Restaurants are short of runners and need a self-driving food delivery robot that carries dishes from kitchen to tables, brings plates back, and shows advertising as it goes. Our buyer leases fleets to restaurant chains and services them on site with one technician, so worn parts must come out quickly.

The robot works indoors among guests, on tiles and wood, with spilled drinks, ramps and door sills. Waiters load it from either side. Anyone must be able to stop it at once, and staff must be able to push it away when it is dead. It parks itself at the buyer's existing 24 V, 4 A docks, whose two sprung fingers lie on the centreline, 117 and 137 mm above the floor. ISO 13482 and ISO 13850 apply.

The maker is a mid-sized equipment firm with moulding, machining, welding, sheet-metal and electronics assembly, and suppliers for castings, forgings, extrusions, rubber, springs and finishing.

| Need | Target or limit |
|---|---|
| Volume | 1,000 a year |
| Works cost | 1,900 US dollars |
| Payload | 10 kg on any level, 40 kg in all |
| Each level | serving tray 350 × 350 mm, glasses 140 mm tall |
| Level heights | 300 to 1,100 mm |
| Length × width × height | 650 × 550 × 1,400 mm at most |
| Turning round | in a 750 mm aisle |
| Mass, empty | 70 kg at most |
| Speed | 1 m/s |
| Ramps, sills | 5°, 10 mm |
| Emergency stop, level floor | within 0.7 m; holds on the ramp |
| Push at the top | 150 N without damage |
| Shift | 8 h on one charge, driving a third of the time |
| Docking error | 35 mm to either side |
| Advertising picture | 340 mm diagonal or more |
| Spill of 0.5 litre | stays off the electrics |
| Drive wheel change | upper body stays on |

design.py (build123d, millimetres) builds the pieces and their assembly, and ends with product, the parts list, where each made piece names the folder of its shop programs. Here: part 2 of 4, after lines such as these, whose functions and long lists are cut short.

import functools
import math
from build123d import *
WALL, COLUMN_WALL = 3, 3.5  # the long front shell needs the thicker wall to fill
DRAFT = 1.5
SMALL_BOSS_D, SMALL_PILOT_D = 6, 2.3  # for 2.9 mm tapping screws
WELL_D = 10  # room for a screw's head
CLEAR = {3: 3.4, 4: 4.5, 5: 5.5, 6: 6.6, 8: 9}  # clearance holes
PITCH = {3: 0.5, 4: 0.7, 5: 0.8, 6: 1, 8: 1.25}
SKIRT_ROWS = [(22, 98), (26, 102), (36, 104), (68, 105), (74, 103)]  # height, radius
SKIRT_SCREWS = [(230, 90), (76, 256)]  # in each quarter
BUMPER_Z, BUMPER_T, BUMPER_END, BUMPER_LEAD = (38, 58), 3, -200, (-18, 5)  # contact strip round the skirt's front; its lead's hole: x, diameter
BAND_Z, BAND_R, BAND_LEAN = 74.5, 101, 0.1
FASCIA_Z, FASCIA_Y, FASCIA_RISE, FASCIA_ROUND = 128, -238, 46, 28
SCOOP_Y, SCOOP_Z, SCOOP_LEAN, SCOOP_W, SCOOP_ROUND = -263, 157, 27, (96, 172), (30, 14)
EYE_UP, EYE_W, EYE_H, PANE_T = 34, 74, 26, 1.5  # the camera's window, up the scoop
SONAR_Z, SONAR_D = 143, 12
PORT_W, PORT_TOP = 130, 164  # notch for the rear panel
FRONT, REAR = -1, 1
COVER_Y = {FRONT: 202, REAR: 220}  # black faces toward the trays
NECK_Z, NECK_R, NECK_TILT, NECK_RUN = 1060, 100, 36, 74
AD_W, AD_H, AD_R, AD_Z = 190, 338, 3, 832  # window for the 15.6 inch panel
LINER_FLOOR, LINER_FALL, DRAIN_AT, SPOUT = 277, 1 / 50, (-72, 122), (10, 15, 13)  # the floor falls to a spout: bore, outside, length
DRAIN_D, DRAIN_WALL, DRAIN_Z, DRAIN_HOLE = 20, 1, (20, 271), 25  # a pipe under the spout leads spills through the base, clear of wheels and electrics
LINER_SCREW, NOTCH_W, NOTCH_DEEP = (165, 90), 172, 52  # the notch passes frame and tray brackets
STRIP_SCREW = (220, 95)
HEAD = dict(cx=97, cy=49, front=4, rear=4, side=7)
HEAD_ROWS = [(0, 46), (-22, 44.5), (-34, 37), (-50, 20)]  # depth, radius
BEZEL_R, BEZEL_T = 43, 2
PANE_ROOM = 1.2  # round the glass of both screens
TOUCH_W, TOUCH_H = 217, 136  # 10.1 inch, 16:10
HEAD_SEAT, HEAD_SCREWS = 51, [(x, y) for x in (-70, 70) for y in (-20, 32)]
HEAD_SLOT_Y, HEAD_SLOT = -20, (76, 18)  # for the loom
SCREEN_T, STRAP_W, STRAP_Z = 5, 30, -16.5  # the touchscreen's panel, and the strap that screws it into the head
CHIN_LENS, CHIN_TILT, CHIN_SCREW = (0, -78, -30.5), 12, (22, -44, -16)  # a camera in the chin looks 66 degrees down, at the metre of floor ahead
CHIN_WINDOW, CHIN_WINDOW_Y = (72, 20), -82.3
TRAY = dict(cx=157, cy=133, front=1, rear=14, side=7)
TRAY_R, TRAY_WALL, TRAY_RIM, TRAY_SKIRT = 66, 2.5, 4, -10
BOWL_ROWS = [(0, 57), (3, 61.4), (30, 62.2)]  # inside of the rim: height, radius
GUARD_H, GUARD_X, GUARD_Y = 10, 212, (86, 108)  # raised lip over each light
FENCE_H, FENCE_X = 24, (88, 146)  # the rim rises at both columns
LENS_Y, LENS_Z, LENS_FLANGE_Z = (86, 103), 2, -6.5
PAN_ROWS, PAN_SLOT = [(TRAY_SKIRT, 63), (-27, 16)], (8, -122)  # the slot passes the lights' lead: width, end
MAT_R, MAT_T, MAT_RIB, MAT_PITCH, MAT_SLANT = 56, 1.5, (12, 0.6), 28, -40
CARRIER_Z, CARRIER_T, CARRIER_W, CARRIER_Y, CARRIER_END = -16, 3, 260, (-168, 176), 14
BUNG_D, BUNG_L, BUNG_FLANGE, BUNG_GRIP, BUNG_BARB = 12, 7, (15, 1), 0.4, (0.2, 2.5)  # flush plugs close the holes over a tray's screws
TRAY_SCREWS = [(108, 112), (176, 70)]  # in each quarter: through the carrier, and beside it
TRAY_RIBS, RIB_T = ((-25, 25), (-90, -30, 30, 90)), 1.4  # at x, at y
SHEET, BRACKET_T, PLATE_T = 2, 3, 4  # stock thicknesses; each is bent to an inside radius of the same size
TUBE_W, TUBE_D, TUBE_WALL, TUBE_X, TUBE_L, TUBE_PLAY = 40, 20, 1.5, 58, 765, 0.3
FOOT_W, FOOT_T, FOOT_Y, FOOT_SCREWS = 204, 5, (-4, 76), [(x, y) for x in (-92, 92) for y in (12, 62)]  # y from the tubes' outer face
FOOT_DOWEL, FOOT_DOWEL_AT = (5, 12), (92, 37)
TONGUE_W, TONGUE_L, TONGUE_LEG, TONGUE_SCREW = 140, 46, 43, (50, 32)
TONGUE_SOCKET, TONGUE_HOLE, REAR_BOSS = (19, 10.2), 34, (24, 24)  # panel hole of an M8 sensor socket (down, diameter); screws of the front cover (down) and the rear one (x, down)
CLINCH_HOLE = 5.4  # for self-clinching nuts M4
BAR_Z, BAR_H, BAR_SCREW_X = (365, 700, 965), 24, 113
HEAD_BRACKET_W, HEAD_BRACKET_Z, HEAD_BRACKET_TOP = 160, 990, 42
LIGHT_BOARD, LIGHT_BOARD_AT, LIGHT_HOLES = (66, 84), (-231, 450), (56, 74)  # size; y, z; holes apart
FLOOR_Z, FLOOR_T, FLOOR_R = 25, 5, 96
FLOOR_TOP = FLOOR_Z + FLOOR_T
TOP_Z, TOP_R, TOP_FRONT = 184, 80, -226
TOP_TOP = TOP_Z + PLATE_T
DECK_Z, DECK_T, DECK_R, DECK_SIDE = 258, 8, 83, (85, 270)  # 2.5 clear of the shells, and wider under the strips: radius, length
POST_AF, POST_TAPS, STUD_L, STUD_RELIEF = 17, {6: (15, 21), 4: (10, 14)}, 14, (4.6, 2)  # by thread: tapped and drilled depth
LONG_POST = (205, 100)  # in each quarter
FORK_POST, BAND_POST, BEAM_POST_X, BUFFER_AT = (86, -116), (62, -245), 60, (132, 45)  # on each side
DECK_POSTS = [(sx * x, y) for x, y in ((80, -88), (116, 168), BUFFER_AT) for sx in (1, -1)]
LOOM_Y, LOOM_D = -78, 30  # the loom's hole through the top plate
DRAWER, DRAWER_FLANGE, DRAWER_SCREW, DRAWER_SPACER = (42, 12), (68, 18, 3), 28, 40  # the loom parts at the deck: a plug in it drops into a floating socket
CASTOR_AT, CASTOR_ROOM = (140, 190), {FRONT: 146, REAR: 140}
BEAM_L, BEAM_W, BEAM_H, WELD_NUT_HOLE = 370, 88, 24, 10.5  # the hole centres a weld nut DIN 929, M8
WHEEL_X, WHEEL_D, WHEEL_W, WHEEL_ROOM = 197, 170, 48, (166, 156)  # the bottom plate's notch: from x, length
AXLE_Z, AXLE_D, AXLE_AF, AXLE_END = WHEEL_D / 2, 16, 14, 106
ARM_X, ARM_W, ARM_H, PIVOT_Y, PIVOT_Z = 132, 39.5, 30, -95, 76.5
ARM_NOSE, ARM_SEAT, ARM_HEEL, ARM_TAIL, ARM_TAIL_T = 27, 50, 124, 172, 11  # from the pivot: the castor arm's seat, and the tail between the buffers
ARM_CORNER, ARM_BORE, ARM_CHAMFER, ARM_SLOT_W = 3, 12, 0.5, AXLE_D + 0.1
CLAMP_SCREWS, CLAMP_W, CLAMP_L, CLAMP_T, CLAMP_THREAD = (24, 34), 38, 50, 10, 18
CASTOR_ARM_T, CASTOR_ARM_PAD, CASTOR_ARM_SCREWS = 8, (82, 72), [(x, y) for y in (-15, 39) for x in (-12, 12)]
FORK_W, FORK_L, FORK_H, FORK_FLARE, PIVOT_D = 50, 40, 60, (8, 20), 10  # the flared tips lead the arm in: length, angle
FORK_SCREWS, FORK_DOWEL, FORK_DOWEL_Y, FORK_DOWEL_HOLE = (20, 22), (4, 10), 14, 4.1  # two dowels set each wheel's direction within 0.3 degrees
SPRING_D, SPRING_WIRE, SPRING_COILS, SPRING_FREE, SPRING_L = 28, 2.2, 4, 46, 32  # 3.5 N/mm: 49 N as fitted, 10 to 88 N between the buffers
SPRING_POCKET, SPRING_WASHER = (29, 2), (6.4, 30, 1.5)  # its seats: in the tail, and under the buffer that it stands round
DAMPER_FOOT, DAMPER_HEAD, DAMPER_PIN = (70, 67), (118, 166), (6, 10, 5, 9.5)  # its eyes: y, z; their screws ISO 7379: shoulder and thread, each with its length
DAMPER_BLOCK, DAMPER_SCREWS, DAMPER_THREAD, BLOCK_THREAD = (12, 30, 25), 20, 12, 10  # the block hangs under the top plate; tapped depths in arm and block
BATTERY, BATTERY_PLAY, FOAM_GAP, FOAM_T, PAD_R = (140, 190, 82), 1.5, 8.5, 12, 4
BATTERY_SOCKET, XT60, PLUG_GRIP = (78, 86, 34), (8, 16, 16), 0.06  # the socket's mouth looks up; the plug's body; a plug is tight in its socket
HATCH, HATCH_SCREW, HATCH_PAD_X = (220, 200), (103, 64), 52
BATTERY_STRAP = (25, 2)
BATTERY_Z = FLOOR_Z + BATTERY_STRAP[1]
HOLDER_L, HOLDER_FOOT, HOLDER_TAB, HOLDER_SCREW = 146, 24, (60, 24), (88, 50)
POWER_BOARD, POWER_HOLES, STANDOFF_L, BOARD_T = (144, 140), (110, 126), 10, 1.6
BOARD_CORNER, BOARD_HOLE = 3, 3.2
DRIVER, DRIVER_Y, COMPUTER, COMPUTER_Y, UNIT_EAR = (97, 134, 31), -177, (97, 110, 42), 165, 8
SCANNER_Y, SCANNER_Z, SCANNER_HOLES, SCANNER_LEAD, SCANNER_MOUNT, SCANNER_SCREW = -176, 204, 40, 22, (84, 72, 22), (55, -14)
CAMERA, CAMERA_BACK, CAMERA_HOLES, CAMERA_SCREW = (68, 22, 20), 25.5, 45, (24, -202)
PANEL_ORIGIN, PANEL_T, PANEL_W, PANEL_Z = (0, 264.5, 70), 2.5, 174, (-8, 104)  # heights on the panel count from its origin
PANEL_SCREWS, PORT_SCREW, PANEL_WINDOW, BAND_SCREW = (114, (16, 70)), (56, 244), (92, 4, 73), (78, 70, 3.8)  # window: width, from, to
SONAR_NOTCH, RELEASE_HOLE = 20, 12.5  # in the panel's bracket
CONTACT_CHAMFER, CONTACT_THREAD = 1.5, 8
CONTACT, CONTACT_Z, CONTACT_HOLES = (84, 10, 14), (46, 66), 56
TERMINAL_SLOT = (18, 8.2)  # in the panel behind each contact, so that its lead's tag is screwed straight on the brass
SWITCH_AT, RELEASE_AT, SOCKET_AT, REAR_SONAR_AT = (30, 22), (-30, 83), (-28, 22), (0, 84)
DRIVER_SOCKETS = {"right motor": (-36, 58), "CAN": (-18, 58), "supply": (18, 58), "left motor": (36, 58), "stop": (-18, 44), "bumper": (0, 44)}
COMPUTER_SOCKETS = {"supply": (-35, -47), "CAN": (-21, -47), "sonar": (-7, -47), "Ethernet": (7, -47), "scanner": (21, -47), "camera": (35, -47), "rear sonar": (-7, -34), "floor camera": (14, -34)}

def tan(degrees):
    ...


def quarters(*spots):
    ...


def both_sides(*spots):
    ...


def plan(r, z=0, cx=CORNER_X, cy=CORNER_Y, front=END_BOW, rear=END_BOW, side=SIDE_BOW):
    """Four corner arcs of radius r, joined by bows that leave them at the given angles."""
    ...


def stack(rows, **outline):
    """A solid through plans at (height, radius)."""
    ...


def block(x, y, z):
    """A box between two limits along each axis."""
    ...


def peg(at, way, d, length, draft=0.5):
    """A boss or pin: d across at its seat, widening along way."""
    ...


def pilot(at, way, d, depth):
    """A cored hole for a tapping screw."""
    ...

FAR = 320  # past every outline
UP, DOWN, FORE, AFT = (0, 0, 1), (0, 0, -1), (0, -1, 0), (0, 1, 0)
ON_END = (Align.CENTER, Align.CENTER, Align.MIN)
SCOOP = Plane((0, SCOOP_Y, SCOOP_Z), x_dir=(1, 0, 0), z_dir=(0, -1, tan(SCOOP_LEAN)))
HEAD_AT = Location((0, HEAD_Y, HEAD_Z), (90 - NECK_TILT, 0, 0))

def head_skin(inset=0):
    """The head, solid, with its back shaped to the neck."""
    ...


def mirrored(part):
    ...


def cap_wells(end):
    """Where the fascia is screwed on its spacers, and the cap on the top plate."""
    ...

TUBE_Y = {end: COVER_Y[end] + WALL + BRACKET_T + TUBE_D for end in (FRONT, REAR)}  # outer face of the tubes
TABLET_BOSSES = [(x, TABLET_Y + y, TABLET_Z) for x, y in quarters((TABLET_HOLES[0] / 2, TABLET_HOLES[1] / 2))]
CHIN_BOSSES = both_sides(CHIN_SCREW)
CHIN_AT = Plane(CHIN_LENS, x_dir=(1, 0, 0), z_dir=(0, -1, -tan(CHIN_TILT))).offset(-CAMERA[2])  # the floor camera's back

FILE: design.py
@functools.cache
def head_room():
    with BuildPart() as room:
        add(head_skin(WALL + 0.5))
        add([peg(at, DOWN, SMALL_BOSS_D, 30) for at in TABLET_BOSSES + CHIN_BOSSES], mode=Mode.SUBTRACT)
        with BuildSketch(Plane.XY.offset(-BEZEL_T)):  # ribs under the bezel
            with Locations(quarters((42, 100), (85, 100))):
                Rectangle(2, 34)
            with Locations(quarters((145, 30))):
                Rectangle(34, 2)
        extrude(amount=-HEAD_SEAT, taper=-0.5, mode=Mode.SUBTRACT)
        extrude(plan(BEZEL_R + 0.3, **HEAD), amount=-BEZEL_T)
        add([pilot(at, DOWN, SMALL_PILOT_D, 8.7) for at in TABLET_BOSSES + CHIN_BOSSES])
        add([peg((x, y, WALL - HEAD_SEAT), UP, WELL_D, 20, DRAFT) for x, y in HEAD_SCREWS])
        add([peg((x, y, -HEAD_SEAT), UP, CLEAR[4], WALL, 0) for x, y in HEAD_SCREWS])
    return room.part


def head_slot():
    with BuildPart() as slot:
        with BuildSketch(Plane.XY.offset(-HEAD_SEAT)):
            with Locations((0, HEAD_SLOT_Y)):
                SlotOverall(*HEAD_SLOT)
        extrude(amount=20, taper=-DRAFT)
    return slot.part


def chin_window():
    with BuildPart() as window:
        with BuildSketch(Plane.XY.offset(-HEAD_SEAT)):
            with Locations((0, CHIN_WINDOW_Y)):
                RectangleRounded(*CHIN_WINDOW, 4)
        extrude(amount=HEAD_SEAT + HEAD_ROWS[1][0] + 2, taper=-DRAFT)
    return window.part


def head_moulding():
    with BuildPart() as head:
        add(head_skin())
        add([peg((x, y, -HEAD_SEAT), UP, WELL_D + 5, 14, DRAFT) for x, y in HEAD_SCREWS])
        add([head_room(), head_slot(), chin_window()], mode=Mode.SUBTRACT)
    return head.part


def strap_seat(way):
    """The middle of the head's upper or lower wall, where a screw holds the screen's strap."""
    (_, rim), (depth, waist) = HEAD_ROWS[:2]
    lean = (rim - waist) / -depth
    y = HEAD["cy"] + HEAD["cx"] * tan(HEAD["front"] / 2) + rim + STRAP_Z * lean
    return Plane((0, way * y, STRAP_Z), x_dir=(way, 0, 0), z_dir=(0, way, -lean))


STRAP_SEATS = [strap_seat(1), strap_seat(-1)]


def make_head():
    with BuildPart() as head:
        add(head_moulding())
        with Locations(*STRAP_SEATS):
            Hole(CLEAR[3] / 2, WALL + 1)
    return head.part


def make_head_bezel():
    with BuildPart() as bezel:
        with BuildSketch():
            add(plan(BEZEL_R, **HEAD))
            RectangleRounded(TOUCH_W + 2 * PANE_ROOM, TOUCH_H + 2 * PANE_ROOM, PANE_ROOM / 2, mode=Mode.SUBTRACT)
        extrude(amount=BEZEL_T)
    return bezel.part


# ================================================================ Trays
CARRIER_TOP = CARRIER_Z + CARRIER_T
TRAY_BOSSES = [(x, y, CARRIER_TOP if abs(x) < CARRIER_W / 2 else CARRIER_Z) for x, y in quarters(*TRAY_SCREWS)]
TRAY_BOLTS = [(x, end * (COVER_Y[end] + WALL - TONGUE_SCREW[1])) for end in (FRONT, REAR) for x in (-TONGUE_SCREW[0], TONGUE_SCREW[0])]


def tray_side(inset=0):
    return stack([(TRAY_SKIRT, TRAY_R - inset), (FENCE_H + 2, TRAY_R - 1 - inset)], **TRAY)


def hump(plane, flat, foot, high, low):
    """A level top with a ramp at each end, run right across the tray."""
    with BuildPart() as prism:
        with BuildSketch(plane) as outline:
            Polygon((-foot, TRAY_SKIRT), (foot, TRAY_SKIRT), (foot, low), (flat, high), (-flat, high), (-foot, low), align=None)
            fillet(outline.vertices().group_by(Axis.Y)[-1], 20)
        extrude(amount=FAR, both=True)
    return prism.part


def guards(inset=0):
    with BuildPart() as lips:
        add(hump(Plane.YZ, GUARD_Y[0] - inset / 4, GUARD_Y[1] + 22 - inset / 4, GUARD_H - inset, -2 - inset))
        with BuildSketch(Plane.XZ):
            x = GUARD_X + inset
            Polygon((20 * tan(DRAFT) - x, -20), (x - 20 * tan(DRAFT), -20), (x + 20 * tan(DRAFT), 20), (-x - 20 * tan(DRAFT), 20), align=None)
        extrude(amount=FAR, both=True, mode=Mode.SUBTRACT)
    return lips.part


def tray_body(inset=0):
    """The tray, solid; with an inset it is the room under it."""
    with BuildPart() as body:
        add(block((-FAR, FAR), (-FAR, FAR), (TRAY_SKIRT, 0.3 if inset else TRAY_RIM)))
        if not inset:
            add(hump(Plane.XZ, *FENCE_X, FENCE_H, TRAY_RIM))
        add(stack([(z - inset, r + inset / 2) for z, r in BOWL_ROWS[:2 if inset else 3]], **TRAY), mode=Mode.SUBTRACT)
        add(guards(inset))
        add(tray_side(inset), mode=Mode.INTERSECT)
    return body.part


def lens_outline(grow=0, low=TRAY_SKIRT):
    with BuildPart() as prism:
        with BuildSketch(Plane.YZ.offset(GUARD_X + 4)) as outline:
            Polygon((-LENS_Y[1] - grow, low), (LENS_Y[1] + grow, low), (LENS_Y[1] + grow, low + 2), (LENS_Y[0] + grow, LENS_Z + grow), (-LENS_Y[0] - grow, LENS_Z + grow), (-LENS_Y[1] - grow, low + 2), align=None)
            fillet(outline.vertices().group_by(Axis.Y)[-1], 12)
        extrude(amount=30)
    return prism.part


def rib(a, b, top, bottom):
    """A rib from a to b that thins toward its free edge."""
    along = Vector(*b) - Vector(*a)
    with BuildPart() as wall:
        with BuildSketch(Plane(a, x_dir=Vector(UP).cross(along), z_dir=along)):
            Polygon((-RIB_T / 2, bottom), (RIB_T / 2, bottom), (RIB_T / 2 + 0.12, top), (-RIB_T / 2 - 0.12, top), align=None)
        extrude(amount=along.length)
    return wall.part


def make_tray():
    span = CARRIER_W / 2 - 6
    with BuildPart() as tray:
        add(tray_body())
        add([tray_body(TRAY_WALL), lens_outline(), mirrored(lens_outline())], mode=Mode.SUBTRACT)
        add([rib((x, -165), (x, 180), -TRAY_WALL, CARRIER_TOP) for x in TRAY_RIBS[0]] + [rib((-span, y), (span, y), -TRAY_WALL, CARRIER_TOP) for y in TRAY_RIBS[1]])
        add([peg(at, UP, SMALL_BOSS_D, -at[2] - 1) for at in TRAY_BOSSES])
        add([pilot(at, UP, SMALL_PILOT_D, -at[2] - 1.5) for at in TRAY_BOSSES], mode=Mode.SUBTRACT)
        add([peg((x, y, -BUNG_L), UP, BUNG_D + 4, BUNG_L - 1, DRAFT) for x, y in TRAY_BOLTS])  # seats for the bungs
        with Locations(TRAY_BOLTS):
            CounterBoreHole(BUNG_D / 2, BUNG_FLANGE[0] / 2, BUNG_FLANGE[1], BUNG_L)
    return tray.part


def make_tray_bung():  # its barb springs out under the seat
    r, (flange, t), (barb, tip) = (BUNG_D + BUNG_GRIP) / 2, BUNG_FLANGE, BUNG_BARB
    return turned((0, 0), (0, -BUNG_L - tip), (r - 1, -BUNG_L - tip), (r + barb, -BUNG_L - barb), (r + barb, -BUNG_L), (r, -BUNG_L), (r, -t), (flange / 2, -t), (flange / 2, 0))


def make_tray_lens():
    with BuildPart() as lens:
        for outline, outer, inner in ((lens_outline(-0.1), -0.4, TRAY_WALL), (lens_outline(2.5, LENS_FLANGE_Z), TRAY_WALL, TRAY_WALL + 1.4)):  # face, and flange behind it
            with BuildPart(mode=Mode.ADD):
                add(tray_side(outer))
                add(outline, mode=Mode.INTERSECT)
                add(tray_side(inner), mode=Mode.SUBTRACT)
    return lens.part


def pan_room():
    (top, wide), (floor, narrow) = PAN_ROWS
    with BuildPart() as room:
        add(stack([(floor + TRAY_WALL, narrow), (top + TRAY_WALL, wide - 1.5)], **TRAY))
        add([peg((x, y, CARRIER_Z), DOWN, WELL_D + 2, 12, DRAFT) for x, y, _ in TRAY_BOSSES], mode=Mode.SUBTRACT)
    return room.part


def make_tray_pan():
    (top, wide), (floor, narrow) = PAN_ROWS
    with BuildPart() as pan:
        add(stack([(floor, narrow), (top, wide), (top + TRAY_WALL, wide)], **TRAY))
        add(pan_room(), mode=Mode.SUBTRACT)
        for x, y, _ in TRAY_BOSSES:
            add([peg((x, y, CARRIER_Z - TRAY_WALL), DOWN, WELL_D - 2, 12, DRAFT), peg((x, y, CARRIER_Z), DOWN, CLEAR[3], TRAY_WALL, 0)], mode=Mode.SUBTRACT)
        with BuildSketch(Plane.XY.offset(floor)):  # notches for the tray brackets
            for end in (FRONT, REAR):
                with Locations((0, end * COVER_Y[end])):
                    RectangleRounded(TONGUE_W + 8, 2 * NOTCH_DEEP, 6)
            with Locations((0, -COVER_Y[FRONT])):
                SlotOverall(2 * (COVER_Y[FRONT] + PAN_SLOT[1]), PAN_SLOT[0], rotation=90)
        extrude(amount=-floor, mode=Mode.SUBTRACT)
    return pan.part


def make_tray_mat():
    with BuildPart() as mat:
        extrude(plan(MAT_R, **TRAY), amount=MAT_T + MAT_RIB[1])
        add(block((1.5 - GUARD_X, GUARD_X - 1.5), (-FAR, FAR), (0, 5)), mode=Mode.INTERSECT)
        with BuildSketch(Plane.XY.offset(MAT_T)):  # slanting grooves between low ribs
            with Locations(Rot(0, 0, MAT_SLANT)):
                with GridLocations(0, MAT_PITCH, 1, 21):
                    Rectangle(2 * FAR, MAT_PITCH - MAT_RIB[0])
            add(plan(MAT_R - 18, **TRAY), mode=Mode.INTERSECT)
        extrude(amount=MAT_RIB[1], mode=Mode.SUBTRACT)
    return mat.part


# ================================================================ Plates and brackets
def folded(points, t, width, plane=Plane.YZ):
    """Sheet of thickness t bent along a middle line, with an inside radius of t, centred on the plane."""
    with BuildPart() as sheet:
        with BuildSketch(plane):
            with BuildLine():
                FilletPolyline(*points, radius=1.5 * t)
            trace(line_width=t)
        extrude(amount=width / 2, both=True)
    return sheet.part


def holes(spots, d):
    """Round holes in the sketch that is open."""
    with Locations(*spots):
        Circle(d / 2, mode=Mode.SUBTRACT)


def unit_screws(size, y):
    return [(dx, y + dy) for dx, dy in quarters((size[0] / 2 - 12, size[1] / 2 + UNIT_EAR / 2))]


FORK_BOLTS = [(x + dx, PIVOT_Y + dy) for x in (ARM_X, -ARM_X) for dx, dy in quarters((FORK_SCREWS[0] / 2, FORK_SCREWS[1] / 2))]
FORK_DOWELS = both_sides((ARM_X, PIVOT_Y - FORK_DOWEL_Y), (ARM_X, PIVOT_Y + FORK_DOWEL_Y))
LONG_POSTS, BEAM_POSTS, BAND_POSTS, BUFFERS = quarters(LONG_POST) + both_sides(FORK_POST), both_sides((BEAM_POST_X, CASTOR_AT[1])), both_sides(BAND_POST), both_sides(BUFFER_AT)
PORT_SCREWS = [(-PORT_SCREW[0], PORT_SCREW[1]), PORT_SCREW]
FLOOR_TAPS = [*quarters(*SKIRT_SCREWS, HOLDER_SCREW, HATCH_SCREW), *unit_screws(DRIVER, DRIVER_Y), *unit_screws(COMPUTER, COMPUTER_Y), *PORT_SCREWS]
SCANNER_SCREWS, DRAWER_SCREWS = both_sides((SCANNER_SCREW[0], SCANNER_Y + SCANNER_SCREW[1])), both_sides((DRAWER_SCREW, LOOM_Y))
CAMERA_SCREWS = [(-CAMERA_SCREW[0], CAMERA_SCREW[1]), CAMERA_SCREW]
TOP_TAPS = [*(at[:2] for end in (FRONT, REAR) for at in cap_wells(end)), *SCANNER_SCREWS, *CAMERA_SCREWS, *DRAWER_SCREWS]
DAMPER_BLOCKS = both_sides((ARM_X + (ARM_W - DAMPER_BLOCK[0]) / 2, DAMPER_HEAD[0]))  # flush with the arms' outer faces
BLOCK_BOLTS = [(x, y + dy) for x, y in DAMPER_BLOCKS for dy in (-DAMPER_SCREWS / 2, DAMPER_SCREWS / 2)]
FOOT_BOLTS = [(x, end * (TUBE_Y[end] - y)) for end in (FRONT, REAR) for x, y in FOOT_SCREWS]
FOOT_DOWELS = both_sides(*[(FOOT_DOWEL_AT[0], end * (TUBE_Y[end] - FOOT_DOWEL_AT[1])) for end in (FRONT, REAR)])


def make_bottom_plate():
    pocket = (BATTERY[1] - HOLDER_L) / 2 + BATTERY_PLAY
    with BuildPart() as plate:
        with BuildSketch() as outline:
            add(plan(FLOOR_R))
            for end, d in CASTOR_ROOM.items():
                holes(both_sides((CASTOR_AT[0], end * CASTOR_AT[1])), d)
            fillet([v for v in outline.vertices() if any(abs(math.dist((abs(v.X), abs(v.Y)), CASTOR_AT) - d / 2) < 0.001 for d in CASTOR_ROOM.values()) and abs(v.Y) > CASTOR_AT[1] + 1], 2.5)
            with Locations((-FAR, 0), (FAR, 0)):  # open to the side, so that a wheel slides out
                RectangleRounded(2 * (FAR - WHEEL_ROOM[0]), WHEEL_ROOM[1], 8, mode=Mode.SUBTRACT)
            RectangleRounded(BATTERY[0] + 2 * BATTERY_PLAY, BATTERY[1] + 2 * BATTERY_PLAY, 5, mode=Mode.SUBTRACT)  # the battery leaves downward
            RectangleRounded(BATTERY_STRAP[0] + 10, BATTERY[1] + 2 * (BATTERY_PLAY + BATTERY_STRAP[1]), 1.5, mode=Mode.SUBTRACT)  # for its strap
            with Locations((BATTERY[0] / 2, (HOLDER_L + pocket) / 2)):
                RectangleRounded(56, pocket, 4, mode=Mode.SUBTRACT)  # for its socket and plug
            holes(LONG_POSTS + BEAM_POSTS + BAND_POSTS, CLEAR[6])
            for spots, d in ((FLOOR_TAPS, 4), (FORK_BOLTS, 5), (BUFFERS, 6), (FORK_DOWELS, FORK_DOWEL[0]), ([DRAIN_AT], DRAIN_HOLE)):
                holes(spots, d)
        extrude(amount=FLOOR_T)
    return plate.part


def make_battery_hatch():
    with BuildPart() as hatch:
        with BuildSketch():
            RectangleRounded(*HATCH, 8)
            holes(quarters(HATCH_SCREW), CLEAR[4])
            holes(quarters(HOLDER_SCREW), CLEAR[6])  # for the tips of the holder's screws
        extrude(amount=SHEET)
    return hatch.part


def make_top_plate():
    with BuildPart() as plate:
        with BuildSketch():
            add(plan(TOP_R))
            with Locations((0, TOP_FRONT)):
                Rectangle(2 * FAR, FAR, align=(Align.CENTER, Align.MAX), mode=Mode.SUBTRACT)  # scoop and lamps pass in front
                RectangleRounded(CAMERA[0] + 24, 28, 6, mode=Mode.SUBTRACT)  # for the camera
            with Locations((0, 30)):
                RectangleRounded(190, 140, 20, mode=Mode.SUBTRACT)  # over the power board
            with Locations((-182, 0), (182, 0)):
                RectangleRounded(52, 150, 12, mode=Mode.SUBTRACT)  # over the wheels
            holes([(0, LOOM_Y), (0, SCANNER_Y + SCANNER_LEAD)], LOOM_D)
            holes(LONG_POSTS + BEAM_POSTS + DECK_POSTS, CLEAR[6])
            holes(TOP_TAPS, 4)
            holes(BLOCK_BOLTS, CLEAR[4])
            holes([DRAIN_AT], DRAIN_HOLE)
            hidden = quarters((POWER_HOLES[0] / 2, POWER_HOLES[1] / 2), HOLDER_SCREW)[1::2] + unit_screws(DRIVER, DRIVER_Y)[::2]
            holes(hidden, WELL_D)  # for a driver
        extrude(amount=PLATE_T)
    return plate.part


def make_deck():
    with BuildPart() as deck:
        with BuildSketch():
            add(plan(DECK_SIDE[0]))
            Rectangle(2 * FAR, DECK_SIDE[1], mode=Mode.INTERSECT)
            add(plan(DECK_R))
            with Locations((0, LOOM_Y)):
                RectangleRounded(DRAWER[0] + 2, DRAWER[1] + 2, 2, mode=Mode.SUBTRACT)
            holes([DRAIN_AT], DRAIN_HOLE)
            holes(DECK_POSTS, CLEAR[6])
            holes(FOOT_BOLTS, 6)
            holes(FOOT_DOWELS, FOOT_DOWEL[0])
            holes(quarters(LINER_SCREW) + DRAWER_SCREWS, 4)
            holes(quarters(STRIP_SCREW), CLEAR[3])
        extrude(amount=DECK_T)
    return deck.part


def castor_bolts(*castors):
    return [(x + dx, y + dy) for x, y in castors for dx, dy in quarters((CASTOR_HOLES[0] / 2, CASTOR_HOLES[1] / 2))]


def make_castor_beam():
    y = (BEAM_W - PLATE_T) / 2
    with BuildPart() as beam:
        add(folded([(-y, BEAM_H), (-y, PLATE_T / 2), (y, PLATE_T / 2), (y, BEAM_H)], PLATE_T, BEAM_L))
        with Locations(castor_bolts(*both_sides((CASTOR_AT[0], 0)))):
            Hole(WELD_NUT_HOLE / 2)
        with Locations(both_sides((BEAM_POST_X, 0))):
            Hole(CLEAR[6] / 2)
    return beam.part


def make_castor_arm():
    """The pivot lies under the origin; turned over, it serves the other side."""
    (x, y), (wide, deep), half = (CASTOR_AT[0] - ARM_X, -CASTOR_AT[1] - PIVOT_Y), (v / 2 for v in CASTOR_ARM_PAD), ARM_W / 2
    with BuildPart() as arm:
        with BuildSketch() as outline:
            Polygon((half, ARM_SEAT), (-half, ARM_SEAT), (-half, -ARM_NOSE), (x - wide, y + deep), (x - wide, y - deep), (x + wide, y - deep), (x + wide, y + deep), (half, -ARM_NOSE), align=None)
            fillet(outline.vertices(), 6)
            holes(castor_bolts((x, y)), 8)
            holes(CASTOR_ARM_SCREWS, CLEAR[6])
        extrude(amount=CASTOR_ARM_T)
    return arm.part


FORK_X = (FORK_W - PLATE_T) / 2  # a cheek's middle
FORK_TIP = (FORK_X + FORK_FLARE[0] * math.sin(math.radians(FORK_FLARE[1])), FORK_H + FORK_FLARE[0] * math.cos(math.radians(FORK_FLARE[1])))


def make_pivot_fork():
    cheek, rise = [(FORK_X, PLATE_T / 2), (FORK_X, FORK_H), FORK_TIP], PIVOT_Z - FLOOR_TOP
    with BuildPart() as fork:
        add(folded([(-x, z) for x, z in cheek[::-1]] + cheek, PLATE_T, FORK_L, Plane.XZ))
        with GridLocations(*FORK_SCREWS, 2, 2):
            Hole(CLEAR[5] / 2)
        with GridLocations(0, 2 * FORK_DOWEL_Y, 1, 2):
            Hole(FORK_DOWEL_HOLE / 2)
        with Locations(Location((0, 0, rise), (0, 90, 0))):
            Hole(PIVOT_D / 2)
    return fork.part


def make_axle_clamp():
    with BuildPart() as clamp:
        with BuildSketch():
            Rectangle(CLAMP_W, CLAMP_L)
            with GridLocations(*CLAMP_SCREWS, 2, 2):
                Circle(CLEAR[6] / 2, mode=Mode.SUBTRACT)
        extrude(amount=CLAMP_T)
    return clamp.part


HOLDER_TOP = BATTERY_Z + BATTERY[2] + FOAM_GAP - FLOOR_TOP  # its underside
HOLDER_X = BATTERY[0] / 2 + BATTERY_PLAY + SHEET  # its outer faces


def make_battery_holder():
    x, y, z = HOLDER_X - SHEET / 2, BATTERY[1] / 2 + BATTERY_PLAY + SHEET / 2, HOLDER_TOP + SHEET / 2
    with BuildPart() as holder:
        add(folded([(-x - HOLDER_FOOT, SHEET / 2), (-x, SHEET / 2), (-x, z), (x, z), (x, SHEET / 2), (x + HOLDER_FOOT, SHEET / 2)], SHEET, HOLDER_L, Plane.XZ))
        add(folded([(-y, z - HOLDER_TAB[1]), (-y, z), (y, z), (y, z - HOLDER_TAB[1])], SHEET, HOLDER_TAB[0]))
        with Locations(quarters(HOLDER_SCREW)):
            Hole(CLEAR[4] / 2)
        with GridLocations(*POWER_HOLES, 2, 2):
            Hole(STANDOFF_D / 2)
    return holder.part


def make_battery_pad():
    with BuildPart() as pad:
        with BuildSketch():
            RectangleRounded(BATTERY[0] - 50, BATTERY[1] - 50, PAD_R)
        extrude(amount=FOAM_T)
    return pad.part


def make_scanner_mount():
    """Both screws lie ahead of the cap, and it slides out forward with the scanner."""
    x, z = (SCANNER_MOUNT[0] - SHEET) / 2, SCANNER_Z - TOP_TOP - SHEET / 2
    with BuildPart() as mount:
        add(folded([(-x - SCANNER_MOUNT[2], SHEET / 2), (-x, SHEET / 2), (-x, z), (x, z), (x, SHEET / 2), (x + SCANNER_MOUNT[2], SHEET / 2)], SHEET, SCANNER_MOUNT[1], Plane.XZ))
        with Locations(both_sides(SCANNER_SCREW)):
            Hole(CLEAR[4] / 2)
        with GridLocations(SCANNER_HOLES, SCANNER_HOLES, 2, 2):
            Hole(CLEAR[3] / 2)
        with Locations((0, SCANNER_LEAD)):
            Hole(7)  # for the scanner's lead
    return mount.part


CAMERA_AT = Plane(SCOOP.from_local_coords((0, EYE_UP, -CAMERA_BACK)), x_dir=(1, 0, 0), z_dir=SCOOP.z_dir)


def make_camera_bracket():
    tip, z = CAMERA_AT.from_local_coords((0, -CAMERA[1] / 2, -SHEET / 2)), TOP_TOP + SHEET / 2
    with BuildPart() as bracket:
        add(folded([(tip.Y, tip.Z), (tip.Y + (z - tip.Z) * tan(SCOOP_LEAN), z), (CAMERA_SCREW[1] + 8, z)], SHEET, CAMERA[0]))
        add([peg((x, y, TOP_TOP), UP, CLEAR[4], SHEET, 0) for x, y in CAMERA_SCREWS], mode=Mode.SUBTRACT)
        with Locations(CAMERA_AT):
            with GridLocations(CAMERA_HOLES, 0, 2, 1):
                Hole(CLEAR[3] / 2, SHEET)
    return bracket.part


def make_floor_camera_bracket():
    """In the head's frame."""
    tip, (_, y, z) = CHIN_AT.from_local_coords((0, -8, -SHEET / 2)), CHIN_SCREW
    with BuildPart() as bracket:
        add(folded([(tip.Y, tip.Z), (tip.Y - (z + SHEET / 2 - tip.Z) * tan(CHIN_TILT), z + SHEET / 2), (y + 6, z + SHEET / 2)], SHEET, CAMERA_HOLES + 13))
        add([peg(at, UP, CLEAR[3], SHEET, 0) for at in CHIN_BOSSES], mode=Mode.SUBTRACT)
        with Locations(CHIN_AT):
            with GridLocations(CAMERA_HOLES, 0, 2, 1):
                Hole(CLEAR[3] / 2, SHEET)
    return bracket.part


PANEL_AT = Plane(PANEL_ORIGIN, x_dir=(-1, 0, 0), z_dir=(0, 1, BAND_LEAN))  # the rear panel's outer face
PANEL_BOLTS = [(x, z) for x in (-PANEL_SCREWS[0] / 2, PANEL_SCREWS[0] / 2) for z in PANEL_SCREWS[1]]
BAND_BOLTS = both_sides(BAND_SCREW[:2])
BAND_SEATS = [Location(PANEL_AT) * Pos(at) for at in both_sides(BAND_SCREW)]
CONTACT_BOLTS = [(x, z) for z in CONTACT_Z for x in (-CONTACT_HOLES / 2, CONTACT_HOLES / 2)]
TERMINALS = [(0, z) for z in CONTACT_Z]


def make_panel_bracket():
    """It backs the whole panel, and takes the rear band's screws and the pull on the brake release."""
    tip, z = PANEL_AT.from_local_coords((0, PANEL_Z[1], -PANEL_T - BRACKET_T / 2)), FLOOR_TOP + BRACKET_T / 2
    with BuildPart() as bracket:
        add(folded([(tip.Y, tip.Z), (tip.Y + (tip.Z - z) * BAND_LEAN, z), (PORT_SCREW[1] - 8, z)], BRACKET_T, PORT_W))
        add([peg((x, y, FLOOR_TOP), UP, CLEAR[4], BRACKET_T, 0) for x, y in PORT_SCREWS], mode=Mode.SUBTRACT)
        with BuildSketch(PANEL_AT.offset(-PANEL_T)) as back:
            with Locations((0, sum(PANEL_Z) / 2)):
                Rectangle(PANEL_W, PANEL_Z[1] - PANEL_Z[0])
            with Locations((0, PANEL_Z[0])):
                Rectangle(PORT_W, 20)
            fillet(back.vertices().sort_by(Axis.Y)[2:], 8)
        extrude(amount=-BRACKET_T)
        with BuildSketch(PANEL_AT.offset(-PANEL_T)) as window:
            with Locations((0, sum(PANEL_WINDOW[1:]) / 2)):
                Rectangle(PANEL_WINDOW[0], PANEL_WINDOW[2] - PANEL_WINDOW[1])
            with Locations((REAR_SONAR_AT[0], REAR_SONAR_AT[1] + SONAR_NOTCH / 2)):
                Rectangle(SONAR_NOTCH, 2 * SONAR_NOTCH, align=(Align.CENTER, Align.MAX))
            fillet(window.vertices().sort_by(Axis.Y)[2:], 6)
            fillet(window.vertices().group_by(Axis.Y)[0], 15)
            with Locations(PANEL_BOLTS + BAND_BOLTS):
                Circle(CLINCH_HOLE / 2)
            with Locations(RELEASE_AT):
                Circle(RELEASE_HOLE / 2)
        extrude(amount=-BRACKET_T, mode=Mode.SUBTRACT)
    return bracket.part


def make_rear_panel():
    with BuildPart() as panel:
        with BuildSketch():
            with Locations((0, sum(PANEL_Z) / 2)):
                RectangleRounded(PANEL_W, PANEL_Z[1] - PANEL_Z[0], 4)
            holes(PANEL_BOLTS + BAND_BOLTS + CONTACT_BOLTS, CLEAR[4])
            holes([SWITCH_AT], SWITCH_D + 0.1)
            holes([REAR_SONAR_AT], SONAR_D + 0.2)
            holes([SOCKET_AT, RELEASE_AT], SOCKET_D + 0.2)
            with Locations(TERMINALS):
                SlotOverall(*TERMINAL_SLOT, mode=Mode.SUBTRACT)
        extrude(amount=-PANEL_T)
    return panel.part

def make_charging_contact():
    with BuildPart() as contact:
        with BuildSketch():
            SlotOverall(*CONTACT[:2])
        extrude(amount=CONTACT[2])
        chamfer(contact.edges().group_by(Axis.Z)[-1], CONTACT_CHAMFER)
        with Locations(Plane.XY.rotated((180, 0, 0))):
            with GridLocations(CONTACT_HOLES / 2, 0, 3, 1):  # the outer threads hold it, the middle one takes its lead
                Hole(4 / 2, CONTACT_THREAD)
                Hole(3.3 / 2, CONTACT_THREAD + 2.5)
    return contact.part


# ---- The two frames are welded in a jig, which holds foot and brackets by their holes. The foot is drawn for the front one, from the tubes' outer face at y = 0.
def make_upright():
    with BuildPart() as tube:
        with BuildSketch():
            RectangleRounded(TUBE_W, TUBE_D, 2 * TUBE_WALL)
            RectangleRounded(TUBE_W - 2 * TUBE_WALL, TUBE_D - 2 * TUBE_WALL, TUBE_WALL, mode=Mode.SUBTRACT)
        extrude(amount=TUBE_L)
    return tube.part


def make_frame_foot():
    with BuildPart() as foot:
        with BuildSketch():
            with Locations((0, sum(FOOT_Y) / 2)):
                RectangleRounded(FOOT_W, FOOT_Y[1] - FOOT_Y[0], 10)
            holes(FOOT_SCREWS, CLEAR[6])
            with Locations(both_sides((TUBE_X, TUBE_D / 2))):  # the tubes stand in these
                RectangleRounded(TUBE_W + TUBE_PLAY, TUBE_D + TUBE_PLAY, 2 * TUBE_WALL, mode=Mode.SUBTRACT)
            holes([FOOT_DOWEL_AT], FOOT_DOWEL[0] + 0.2)  # a hole and a slot for the deck's dowels
            with Locations((-FOOT_DOWEL_AT[0], FOOT_DOWEL_AT[1])):
                SlotCenterToCenter(2, FOOT_DOWEL[0] + 0.2, mode=Mode.SUBTRACT)
        extrude(amount=FOOT_T)
    return foot.part


def make_tray_bracket():
    """Its back lies on y = 0, and the tray rests on z = 0."""
    half = BRACKET_T / 2
    with BuildPart() as bracket:
        add(folded([(half, -TONGUE_LEG), (half, -half), (BRACKET_T + TONGUE_L, -half)], BRACKET_T, TONGUE_W))
        with Locations((-TONGUE_SCREW[0], BRACKET_T + TONGUE_SCREW[1]), (TONGUE_SCREW[0], BRACKET_T + TONGUE_SCREW[1])):
            Hole(CLINCH_HOLE / 2)
        with BuildSketch(Plane.XZ):
            with Locations((0, -TONGUE_SOCKET[0])):
                Circle(TONGUE_SOCKET[1] / 2)
            with Locations((0, -TONGUE_HOLE)):
                Circle(CLINCH_HOLE / 2)
            with Locations(both_sides((REAR_BOSS[0], -REAR_BOSS[1]))):
                Circle(CLEAR[5] / 2)
        extrude(amount=-BRACKET_T, mode=Mode.SUBTRACT)
    return bracket.part


def make_cross_bar():
    with BuildPart() as bar:
        with BuildSketch():
            RectangleRounded(2 * BAR_SCREW_X + 12, BAR_H, 5)
            holes([(-BAR_SCREW_X, 0), (BAR_SCREW_X, 0)], CLEAR[5])
        extrude(amount=BRACKET_T)
    return bar.part


HEAD_SEAT_AT = Plane(HEAD_AT).offset(-HEAD_SEAT)


def make_head_bracket():
    tip, y = HEAD_SEAT_AT.from_local_coords((0, HEAD_BRACKET_TOP, -BRACKET_T / 2)), -TUBE_Y[FRONT] - BRACKET_T / 2
    with BuildPart() as bracket:
        add(folded([(y, HEAD_BRACKET_Z), (y, tip.Z - (tip.Y - y) / tan(NECK_TILT)), (tip.Y, tip.Z)], BRACKET_T, HEAD_BRACKET_W))
        with BuildSketch(HEAD_SEAT_AT):
            with Locations(HEAD_SCREWS):
                Circle(CLINCH_HOLE / 2)
            with Locations((0, HEAD_SLOT_Y)):
                SlotOverall(*HEAD_SLOT)
        extrude(amount=-BRACKET_T, mode=Mode.SUBTRACT)
    return bracket.part


def make_screen_strap():
    """Taped across the touchscreen's back; its ends turn down inside the head's walls."""
    inside, z = WALL + 0.7, -BEZEL_T - SCREEN_T - BRACKET_T / 2
    tip, screw = (STRAP_SEATS[0].from_local_coords((0, back, -inside - BRACKET_T / 2)) for back in (5, 0))
    y = screw.Y + (z - screw.Z) * (screw.Y - tip.Y) / (screw.Z - tip.Z)
    with BuildPart() as strap:
        add(folded([(-tip.Y, tip.Z), (-y, z), (y, z), (tip.Y, tip.Z)], BRACKET_T, STRAP_W))
        with Locations(*STRAP_SEATS):
            Hole(3 / 2, inside + BRACKET_T + 1)
    return strap.part


def make_display_pad():
    with BuildPart() as pad:
        with BuildSketch():
            RectangleRounded(AD_W - 10, BAR_H - 4, PAD_R)
        extrude(amount=3)
    return pad.part


def make_tray_carrier():
    x, z, (front, rear) = (CARRIER_W - CARRIER_T) / 2, CARRIER_T / 2, CARRIER_Y
    ends = [y + math.copysign(CARRIER_END, y) for _, y in TRAY_BOLTS[::2]]
    with BuildPart() as carrier:
        top = -CARRIER_Z - TRAY_WALL
        add(folded([(-x, top), (-x, z), (x, z), (x, top)], CARRIER_T, rear - front, Plane.XZ.offset(-(front + rear) / 2)))
        with BuildSketch():
            with Locations((0, sum(ends) / 2)):
                RectangleRounded(TONGUE_W, ends[1] - ends[0], 5)  # the ends lie on the tray brackets
        extrude(amount=CARRIER_T)
        with Locations(TRAY_BOLTS):
            Hole(CLEAR[5] / 2)
        with Locations(quarters(TRAY_SCREWS[0])):
            Hole(CLEAR[3] / 2)
    return carrier.part


# ================================================================ Turned and milled pieces
SHORT_POST_L, LONG_POST_L, STUD_POST_L = DECK_Z - TOP_TOP, TOP_Z - FLOOR_TOP, TOP_Z - FLOOR_TOP - (DECK_Z - TOP_TOP) - PLATE_T
BAND_POST_L = FASCIA_Z - WALL - FLOOR_TOP


def tapped_ends(ends):
    """Holes in the ends (height, way in, thread) of the part that is open."""
    for z, way, d in ends:
        add([peg((0, 0, z), way, d, POST_TAPS[d][0], 0), peg((0, 0, z), way, d - PITCH[d], POST_TAPS[d][1], 0)], mode=Mode.SUBTRACT)


def post(length, stud=False, top=6):
    with BuildPart() as part:
        with BuildSketch():
            RegularPolygon(POST_AF / 2, 6, major_radius=False)
        extrude(amount=length)
        with BuildSketch(Plane.XZ):  # corners turned off at both ends
            Polygon((0, 0), (POST_AF / 2 - 0.5, 0), (POST_AF / 2 + 2, 2.5), (POST_AF / 2 + 2, length - 2.5), (POST_AF / 2 - 0.5, length), (0, length), align=None)
        revolve(axis=Axis.Z, mode=Mode.INTERSECT)
        if stud:
            with BuildSketch(Plane.XZ):  # M6, with a relief at the shoulder
                Polygon((0, 0), (0, -STUD_L), (2.2, -STUD_L), (3, 0.8 - STUD_L), (3, -STUD_RELIEF[1]), (STUD_RELIEF[0] / 2, -STUD_RELIEF[1]), (STUD_RELIEF[0] / 2, 0), align=None)
            revolve(axis=Axis.Z)
        tapped_ends([(length, DOWN, top)] + [(0, UP, 6)] * (not stud))
    return part.part


def make_short_post():
    return post(SHORT_POST_L)


def make_long_post():
    return post(LONG_POST_L)


def make_stud_post():
    return post(STUD_POST_L, stud=True)


def make_band_post():
    return post(BAND_POST_L, top=4)


ARM_AXLE, ARM_SLOT_Z = -PIVOT_Y, AXLE_Z - AXLE_AF / 2 - PIVOT_Z
ARM_SPRING, ARM_DAMPER = BUFFER_AT[1] - PIVOT_Y, (DAMPER_FOOT[0] - PIVOT_Y, DAMPER_FOOT[1] - PIVOT_Z)


def make_swing_arm():
    """The pivot is the x axis. The castor arm is screwed on the raised nose; the wheel and the tail lie toward +y."""
    seat = CASTOR_H - PIVOT_Z
    with BuildPart() as arm:
        with BuildSketch(Plane.XY.offset(-ARM_H / 2)):
            with Locations((0, (ARM_TAIL - ARM_NOSE) / 2)):
                RectangleRounded(ARM_W, ARM_TAIL + ARM_NOSE, ARM_CORNER)
        extrude(amount=ARM_H / 2 + seat)
        add([block((-ARM_W, ARM_W), (y, ARM_TAIL), (z, seat)) for y, z in ((ARM_SEAT, ARM_H / 2), (ARM_HEEL, ARM_TAIL_T - ARM_H / 2))], mode=Mode.SUBTRACT)
        with Locations((0, ARM_AXLE, ARM_SLOT_Z)):
            Box(2 * ARM_W, ARM_SLOT_W, ARM_H, align=ON_END, mode=Mode.SUBTRACT)  # the axle's lower flat lies here
        with Locations([(x / 2, ARM_AXLE + y / 2, ARM_H / 2) for x, y in quarters(CLAMP_SCREWS)] + [(x, y, seat) for x, y in CASTOR_ARM_SCREWS]):
            Hole(6 / 2, CLAMP_THREAD)
            Hole(5 / 2, CLAMP_THREAD + 5)
        with Locations(Plane.YZ.offset(ARM_W / 2), Plane.YZ.offset(-ARM_W / 2).reverse()):
            CounterSinkHole(ARM_BORE / 2, ARM_BORE / 2 + ARM_CHAMFER, counter_sink_angle=90)
        add([peg((0, ARM_SPRING, z - ARM_H / 2), way, *SPRING_POCKET, 0) for z, way in ((0, UP), (ARM_TAIL_T, DOWN))], mode=Mode.SUBTRACT)
        with Locations([Plane((s * ARM_W / 2, *ARM_DAMPER), z_dir=(s, 0, 0)) for s in (1, -1)]):  # on both sides, so that one arm serves left and right
            Hole(5 / 2, DAMPER_THREAD)
            Hole(4.2 / 2, DAMPER_THREAD + 4)
    return arm.part


def make_suspension_spring():
    return ring(SPRING_D - 2 * SPRING_WIRE, SPRING_D, 0, SPRING_L)


def make_damper_block():
    """It hangs from z = 0."""
    with BuildPart() as hanger:
        Box(*DAMPER_BLOCK, align=(Align.CENTER, Align.CENTER, Align.MAX))
        with GridLocations(0, DAMPER_SCREWS, 1, 2):
            Hole(4 / 2, BLOCK_THREAD)
            Hole(3.3 / 2, BLOCK_THREAD + 3)
        with Locations(Location((0, 0, DAMPER_HEAD[1] - TOP_Z), (0, 90, 0))):
            Hole(5 / 2)
    return hanger.part


# ================================================================ Circuit boards
def board(size, apart):
    with BuildPart() as pcb:
        with BuildSketch():
            RectangleRounded(*size, BOARD_CORNER)
            holes(quarters((apart[0] / 2, apart[1] / 2)), BOARD_HOLE)
        extrude(amount=BOARD_T)
    return pcb.part


def make_power_board():
    return board(POWER_BOARD, POWER_HOLES)


def make_light_board():
    return board(LIGHT_BOARD, LIGHT_HOLES)


# ================================================================ Bought units
def turned(*profile):
    """A solid of revolution about z through (radius, height) points."""
    with BuildPart() as part:
        with BuildSketch(Plane.XZ):
            Polygon(*profile, align=None)
        revolve(axis=Axis.Z)
    return part.part


def ring(inner, outer, low, high):
    return turned((inner / 2, low), (outer / 2, low), (outer / 2, high), (inner / 2, high))


# ---- 6.5 inch hub servo motor with brake, about z, with its axle toward -z
HUB_DRUM, HUB_YOKE, HUB_STATOR, HUB_STACK, HUB_SLOTS, HUB_POLES = 132, 123, 115, 26, 27, 30
HUB_IRON = 127  # outside of the steel ring behind the magnets, which is cast into the drum
HUB_BEARING, HUB_BEARINGS_Z = (17, 35, 10), (-28, 11)  # two sealed 6003, each as its two rings without the balls
BRAKE_D, BRAKE_DISC = 84, (-33, -30)  # springs press the disc; the coil frees it
LEVER_Z, LEVER_T, LEVER_SEAT, LEVER_R, LEVER_LUG, LUG_L, LEVER_TURN = -38.5, 3, 76, 64, 40, 12, 13.5  # so does a lever, by ball ramps; a lug on each side takes a cable's sheath
AXLE_SHOULDER, AXLE_TIP = ARM_X + ARM_W / 2 - WHEEL_X, AXLE_END - WHEEL_X


def make_hub_axle():
    seat, (low, high) = HUB_BEARING[0] / 2, HUB_BEARINGS_Z
    with BuildPart() as axle:
        add(turned((0, AXLE_TIP), (AXLE_D / 2 - 1, AXLE_TIP), (AXLE_D / 2, AXLE_TIP + 1), (AXLE_D / 2, AXLE_SHOULDER), (seat, AXLE_SHOULDER), (seat, low + 10),
                   (10.5, low + 10), (10.5, high), (seat, high), (seat, high + 10), (0, high + 10)))
        add([block((-10, 10), (way * AXLE_AF / 2, way * 10), (AXLE_TIP, AXLE_SHOULDER)) for way in (1, -1)], mode=Mode.SUBTRACT)  # flats for the clamp
        add(peg((0, 0, AXLE_TIP), UP, 8, -AXLE_TIP - 10, 0), mode=Mode.SUBTRACT)  # the lead leaves along here
    return axle.part


def make_hub_stator():
    with BuildPart() as stator:
        with BuildSketch():
            Circle(42)
            with PolarLocations(48.5, HUB_SLOTS):
                Rectangle(15, 5)
            with PolarLocations(HUB_STATOR / 2 - 1.3, HUB_SLOTS):
                Rectangle(2.2, 10)
            Circle(35, mode=Mode.SUBTRACT)
        extrude(amount=HUB_STACK / 2, both=True)
        add([ring(21, 71, -2, 2), ring(21, 30, -9, 9)])
    return stator.part


def make_hub_winding():
    with BuildPart() as winding:
        add(ring(86, 108, -HUB_STACK / 2 - 4, HUB_STACK / 2 + 4))
        with PolarLocations(48.5, HUB_SLOTS):
            Box(15, 5, HUB_STACK, mode=Mode.SUBTRACT)
    return winding.part


def make_hub_encoder():
    return ring(30, 62, 2, 5)


def make_hub_inner_ring():
    return ring(HUB_BEARING[0], 22.8, 0, HUB_BEARING[2])


def make_hub_outer_ring():
    return ring(22.9, HUB_BEARING[1], 0, HUB_BEARING[2])


def make_hub_drum():
    r, seat, low = HUB_DRUM / 2, HUB_BEARING[1] / 2, HUB_BEARINGS_Z[1]
    with BuildPart() as drum:
        add(turned((HUB_YOKE / 2, -21), (r, -21), (r, 22), (30, 22), (24, 25), (0, 25), (0, 22.5), (15, 22.5), (15, low + 10), (seat, low + 10), (seat, low), (22, low), (24, 19), (HUB_YOKE / 2, 19)))
        Cylinder(HUB_IRON / 2, HUB_STACK, mode=Mode.SUBTRACT)
    return drum.part


def make_hub_magnets():
    with BuildPart() as magnets:
        with BuildSketch():
            Circle(HUB_IRON / 2)
            Circle(HUB_YOKE / 2 - 1.2, mode=Mode.SUBTRACT)
            with PolarLocations(HUB_STATOR / 2 + 2, HUB_POLES):
                Rectangle(2.6, 11)
        extrude(amount=HUB_STACK / 2, both=True)
    return magnets.part


def make_hub_side_plate():
    r, seat, low = HUB_DRUM / 2, HUB_BEARING[1] / 2, HUB_BEARINGS_Z[0]
    with BuildPart() as plate:
        add(turned((13, low - 2), (22, low - 2), (26, -24), (r, -24), (r, -21), (HUB_YOKE / 2, -21), (HUB_YOKE / 2, -19), (59, -19), (59, -21), (22, -21), (22, low + 10), (seat, low + 10), (seat, low), (13, low)))
        with Locations((0, 0, -24.6)):
            with PolarLocations(r - 3.5, 6):
                Cylinder(2.8, 1.2)  # heads of the six screws
    return plate.part


def make_hub_brake():
    back, front, (low, high) = AXLE_SHOULDER + 0.75, BRAKE_DISC[0] - 0.2, (LEVER_Z + way * (LEVER_T / 2 + 0.1) for way in (-1, 1))
    with BuildPart() as brake:
        with BuildSketch(Plane.XY.offset(back)):
            for s in (1, -1):
                SlotArc(Line((s * LEVER_LUG / 2, LEVER_R / 2), (s * LEVER_LUG, LEVER_R)), LUG_L + 4)
        extrude(amount=low - back)
        add([ring(HUB_BEARING[0], BRAKE_D, back, front), *[block((s * (LEVER_LUG - LUG_L / 2), s * (LEVER_LUG + LUG_L / 2)), (LEVER_R - 4, LEVER_R + 4), (low, front)) for s in (1, -1)]])
        add([ring(LEVER_SEAT, BRAKE_D, low, high), peg((-2 * LEVER_LUG, LEVER_R, LEVER_Z), (1, 0, 0), 2.5, 4 * LEVER_LUG, 0)], mode=Mode.SUBTRACT)
    return brake.part


def make_hub_brake_lever():
    with BuildPart() as lever:
        with BuildSketch(Plane.XY.offset(LEVER_Z)):
            Circle(BRAKE_D / 2)
            with Locations((0, LEVER_R / 2)):
                SlotCenterToCenter(LEVER_R, 11, rotation=90)
            holes([(0, 0)], LEVER_SEAT + 0.2)
            holes([(0, LEVER_R)], 5)  # for the cable's nipple
        extrude(amount=LEVER_T / 2, both=True)
        add(peg((-LEVER_LUG, LEVER_R, LEVER_Z), (1, 0, 0), 2, 2 * LEVER_LUG, 0), mode=Mode.SUBTRACT)
    return lever.part


def make_hub_brake_disc():
    return ring(26, BRAKE_D - 4, *BRAKE_DISC)


def make_hub_tyre():
    with BuildPart() as tyre:
        add(ring(HUB_DRUM, WHEEL_D, -WHEEL_W / 2, WHEEL_W / 2))
        fillet(tyre.edges().filter_by(GeomType.CIRCLE).group_by(SortBy.RADIUS)[-1], 10)
        add([ring(WHEEL_D - 4, WHEEL_D + 2, z - 1, z + 1) for z in (-7, 7)], mode=Mode.SUBTRACT)
    return tyre.part


# ---- Swivel castor 75 x 25; the plate's top is z = 0 and the wheel trails toward +y
CASTOR_D, CASTOR_W, CASTOR_H, CASTOR_TRAIL, CASTOR_HUB, CASTOR_AXLE = 75, 25, 100, 30, 32, 8
CASTOR_PLATE, CASTOR_HOLES, CASTOR_T, CASTOR_RACE, CASTOR_RACE_H = (77, 67), (61.5, 51.5), 2.5, 50, 9
CASTOR_WHEEL = Location((0, CASTOR_TRAIL, CASTOR_D / 2 - CASTOR_H), (0, 90, 0))


def make_castor_plate():
    under = CASTOR_T + CASTOR_RACE_H + CASTOR_T + 0.2
    with BuildPart() as plate:
        with BuildSketch():
            RectangleRounded(*CASTOR_PLATE, 6)
            holes(quarters((CASTOR_HOLES[0] / 2, CASTOR_HOLES[1] / 2)), 8.2)
        extrude(amount=-CASTOR_T)
        add(turned((0, -CASTOR_T), (0, -under - 2.4), (4.8, -under - 2.4), (7.4, -under), (5, -under), (5, -6.9), (23, -6.9), (18, -CASTOR_T)))  # upper race and king pin
    return plate.part


def make_castor_fork():
    top, wide = -CASTOR_T - CASTOR_RACE_H, CASTOR_HUB + 2 * CASTOR_T
    with BuildPart() as fork:
        with BuildSketch(Plane.XZ):  # a crown and two legs
            with Locations((0, top - CASTOR_H)):
                RectangleRounded(wide, 2 * CASTOR_H, 2.5 * CASTOR_T)
                RectangleRounded(CASTOR_HUB, 2 * CASTOR_H - 2 * CASTOR_T, 1.5 * CASTOR_T, mode=Mode.SUBTRACT)
        extrude(amount=CASTOR_D, both=True)
        with BuildSketch(Plane.YZ):
            with Locations((CASTOR_TRAIL, CASTOR_D / 2 - CASTOR_H)):
                Circle(1.3 * CASTOR_AXLE)
            with Locations((0, top - CASTOR_RACE_H / 2)):
                Rectangle(CASTOR_RACE, CASTOR_RACE_H)
            make_hull()
        extrude(amount=CASTOR_D, both=True, mode=Mode.INTERSECT)
        with Locations((0, 0, top)):
            Cone(CASTOR_RACE / 2, 23, CASTOR_RACE_H / 2, align=ON_END)  # lower race
            Cylinder(5.1, 3 * CASTOR_RACE_H, mode=Mode.SUBTRACT)
        with Locations(CASTOR_WHEEL):
            Cylinder(CASTOR_AXLE / 2, wide)
            with Locations((0, 0, wide / 2 + 2), (0, 0, -wide / 2 - 2)):
                Cylinder(6.5, 4)  # bolt head and nut
    return fork.part


def make_castor_wheel():
    with BuildPart() as wheel:
        with Locations(CASTOR_WHEEL):
            Cylinder(CASTOR_D / 2, CASTOR_W)
        fillet(wheel.edges().filter_by(GeomType.CIRCLE), 4)
        with Locations(CASTOR_WHEEL):
            with Locations((0, 0, CASTOR_W / 2), (0, 0, -CASTOR_W / 2)):
                Cylinder(CASTOR_D / 3, 0.6 * CASTOR_W, mode=Mode.SUBTRACT)
            Cylinder(9, CASTOR_HUB - 0.4)
            Cylinder(CASTOR_AXLE / 2 + 0.1, 2 * CASTOR_HUB, mode=Mode.SUBTRACT)
    return wheel.part


# ---- Oil damper, 125 long when out; each part from the middle of its eye along x, with the pin along z
DAMPER_ROD, DAMPER_TUBE, DAMPER_EYE, DAMPER_END, DAMPER_STROKE = (6, 55), (15, 60), (12, 6), 16, 30


def damper_half(d, length, bore=0):
    with BuildPart() as half:
        Cylinder(DAMPER_EYE[0] / 2, DAMPER_EYE[1])
        Cylinder(DAMPER_PIN[0] / 2 + 1.5, DAMPER_PIN[1] - 0.2)  # its bush
        Box(DAMPER_END, DAMPER_EYE[0] - 3, DAMPER_EYE[1], align=(Align.MIN, Align.CENTER, Align.CENTER))
        add(peg((DAMPER_END, 0, 0), (1, 0, 0), d, length, 0))
        if bore:
            add(peg((DAMPER_END + length, 0, 0), (-1, 0, 0), bore, length - 6, 0), mode=Mode.SUBTRACT)
        Hole(DAMPER_PIN[0] / 2 + 0.05)
    return half.part


def make_damper_rod():
    return damper_half(*DAMPER_ROD)


def make_damper_tube():
    return damper_half(*DAMPER_TUBE, DAMPER_ROD[0] + 0.2)


# ---- Electrics
def make_battery():
    x, y, z = BATTERY_SOCKET
    with BuildPart() as pack:
        Box(*BATTERY, align=ON_END)
        fillet(pack.edges(), 5)
        add(block((x - 16, x + 6), (y - 8.5, y + 8.5), (z - 22, z)))  # XT60 socket
        with Locations(BATTERY_SOCKET):
            Box(XT60[0] - 2, XT60[1] - 2, XT60[2], mode=Mode.SUBTRACT)
        with BuildSketch(Plane.YZ.offset(-HATCH_PAD_X / 2)):  # pull loop, lying flat
            Rectangle(110, 3.6)
            Rectangle(90, 1.6, mode=Mode.SUBTRACT)
        extrude(amount=10, both=True)
    return pack.part


def make_battery_plug():  # XT60
    with BuildPart() as plug:
        Box(*XT60, align=ON_END)
        Box(XT60[0] - 2 + PLUG_GRIP, XT60[1] - 2, XT60[2] - 1)
    return plug.part


def make_battery_strap():  # round the pack and over its holder, without the buckle
    wide, t = BATTERY_STRAP
    y, tab, top = BATTERY[1] / 2, BATTERY[1] / 2 + BATTERY_PLAY + SHEET, FLOOR_TOP + HOLDER_TOP + SHEET
    with BuildPart() as strap:
        with BuildSketch(Plane.YZ) as loop:
            side = [(y, BATTERY_Z), (y, FLOOR_TOP + 10), (tab, top - HOLDER_TAB[1] - 2), (tab, top)]
            Polygon(*side, *[(-v, z) for v, z in side[::-1]], align=None)
            fillet(loop.vertices().group_by(Axis.Y)[0] + loop.vertices().group_by(Axis.Y)[-1], 2 * SHEET)
            inside = loop.face()
            offset(amount=t, kind=Kind.INTERSECTION)
            add(inside, mode=Mode.SUBTRACT)
        extrude(amount=wide / 2, both=True)
    return strap.part


def make_bumper_strip():
    with BuildPart() as strip:
        add(stack([(z, r + BUMPER_T) for z, r in SKIRT_ROWS[2:4]]))
        add(block((-FAR, FAR), (-FAR, BUMPER_END), BUMPER_Z), mode=Mode.INTERSECT)
        add(stack(SKIRT_ROWS[2:4]), mode=Mode.SUBTRACT)
    return strip.part


def boxed_unit(size, fins, sockets):
    """A finned metal box with an ear at each end and sockets (x, y, width, depth) in its lid."""
    with BuildPart() as unit:
        with BuildSketch():
            RectangleRounded(size[0], size[1] + 2 * UNIT_EAR + 2, 3)
            holes(unit_screws(size, 0), CLEAR[4])
        extrude(amount=SHEET)
        Box(size[0], size[1] - 2, size[2], align=ON_END)
        with Locations((0, fins, size[2])):
            with GridLocations(8, 0, 11, 1):
                Box(5, size[1] - 40, 12, mode=Mode.SUBTRACT)
        for x, y, w, d in sockets:
            with Locations((x, y, size[2])):
                Box(w, d, 12, mode=Mode.SUBTRACT)
    return unit.part


def make_motor_driver():
    return boxed_unit(DRIVER, -16, [(x, y, 14, 9) for x, y in DRIVER_SOCKETS.values()])


def make_navigation_computer():
    return boxed_unit(COMPUTER, 16, [(x, y, 11, 8) for x, y in COMPUTER_SOCKETS.values()])


def make_laser_scanner():
    with BuildPart() as scanner:
        add(turned((0, 0), (35, 0), (35, 15), (31, 19), (29, 39), (26, 42), (0, 42)))
        add([peg((x, y, 0), UP, 3, 7, 0) for x, y in quarters((SCANNER_HOLES / 2, SCANNER_HOLES / 2))], mode=Mode.SUBTRACT)
    return scanner.part


def make_depth_camera():
    with BuildPart() as camera:
        with BuildSketch():
            RectangleRounded(*CAMERA[:2], 8)
        extrude(amount=CAMERA[2])
        with Locations((0, 0, CAMERA[2])):
            with GridLocations(16, 0, 4, 1):
                Hole(4.5, 1.5)  # two eyes, projector and colour lens
        add([peg((x, 0, 0), UP, 3, 7, 0) for x in (-CAMERA_HOLES / 2, CAMERA_HOLES / 2)], mode=Mode.SUBTRACT)
    return camera.part


SONAR_NOSE, SONAR_L = 3.9, 12


def make_ultrasonic_sensor():
    r = SONAR_D / 2
    return turned((0, -SONAR_L), (r + 2, -SONAR_L), (r + 2, -SONAR_NOSE), (r, -SONAR_NOSE), (r, 0), (r - 1.5, 0), (r - 2, -1), (0, -1))
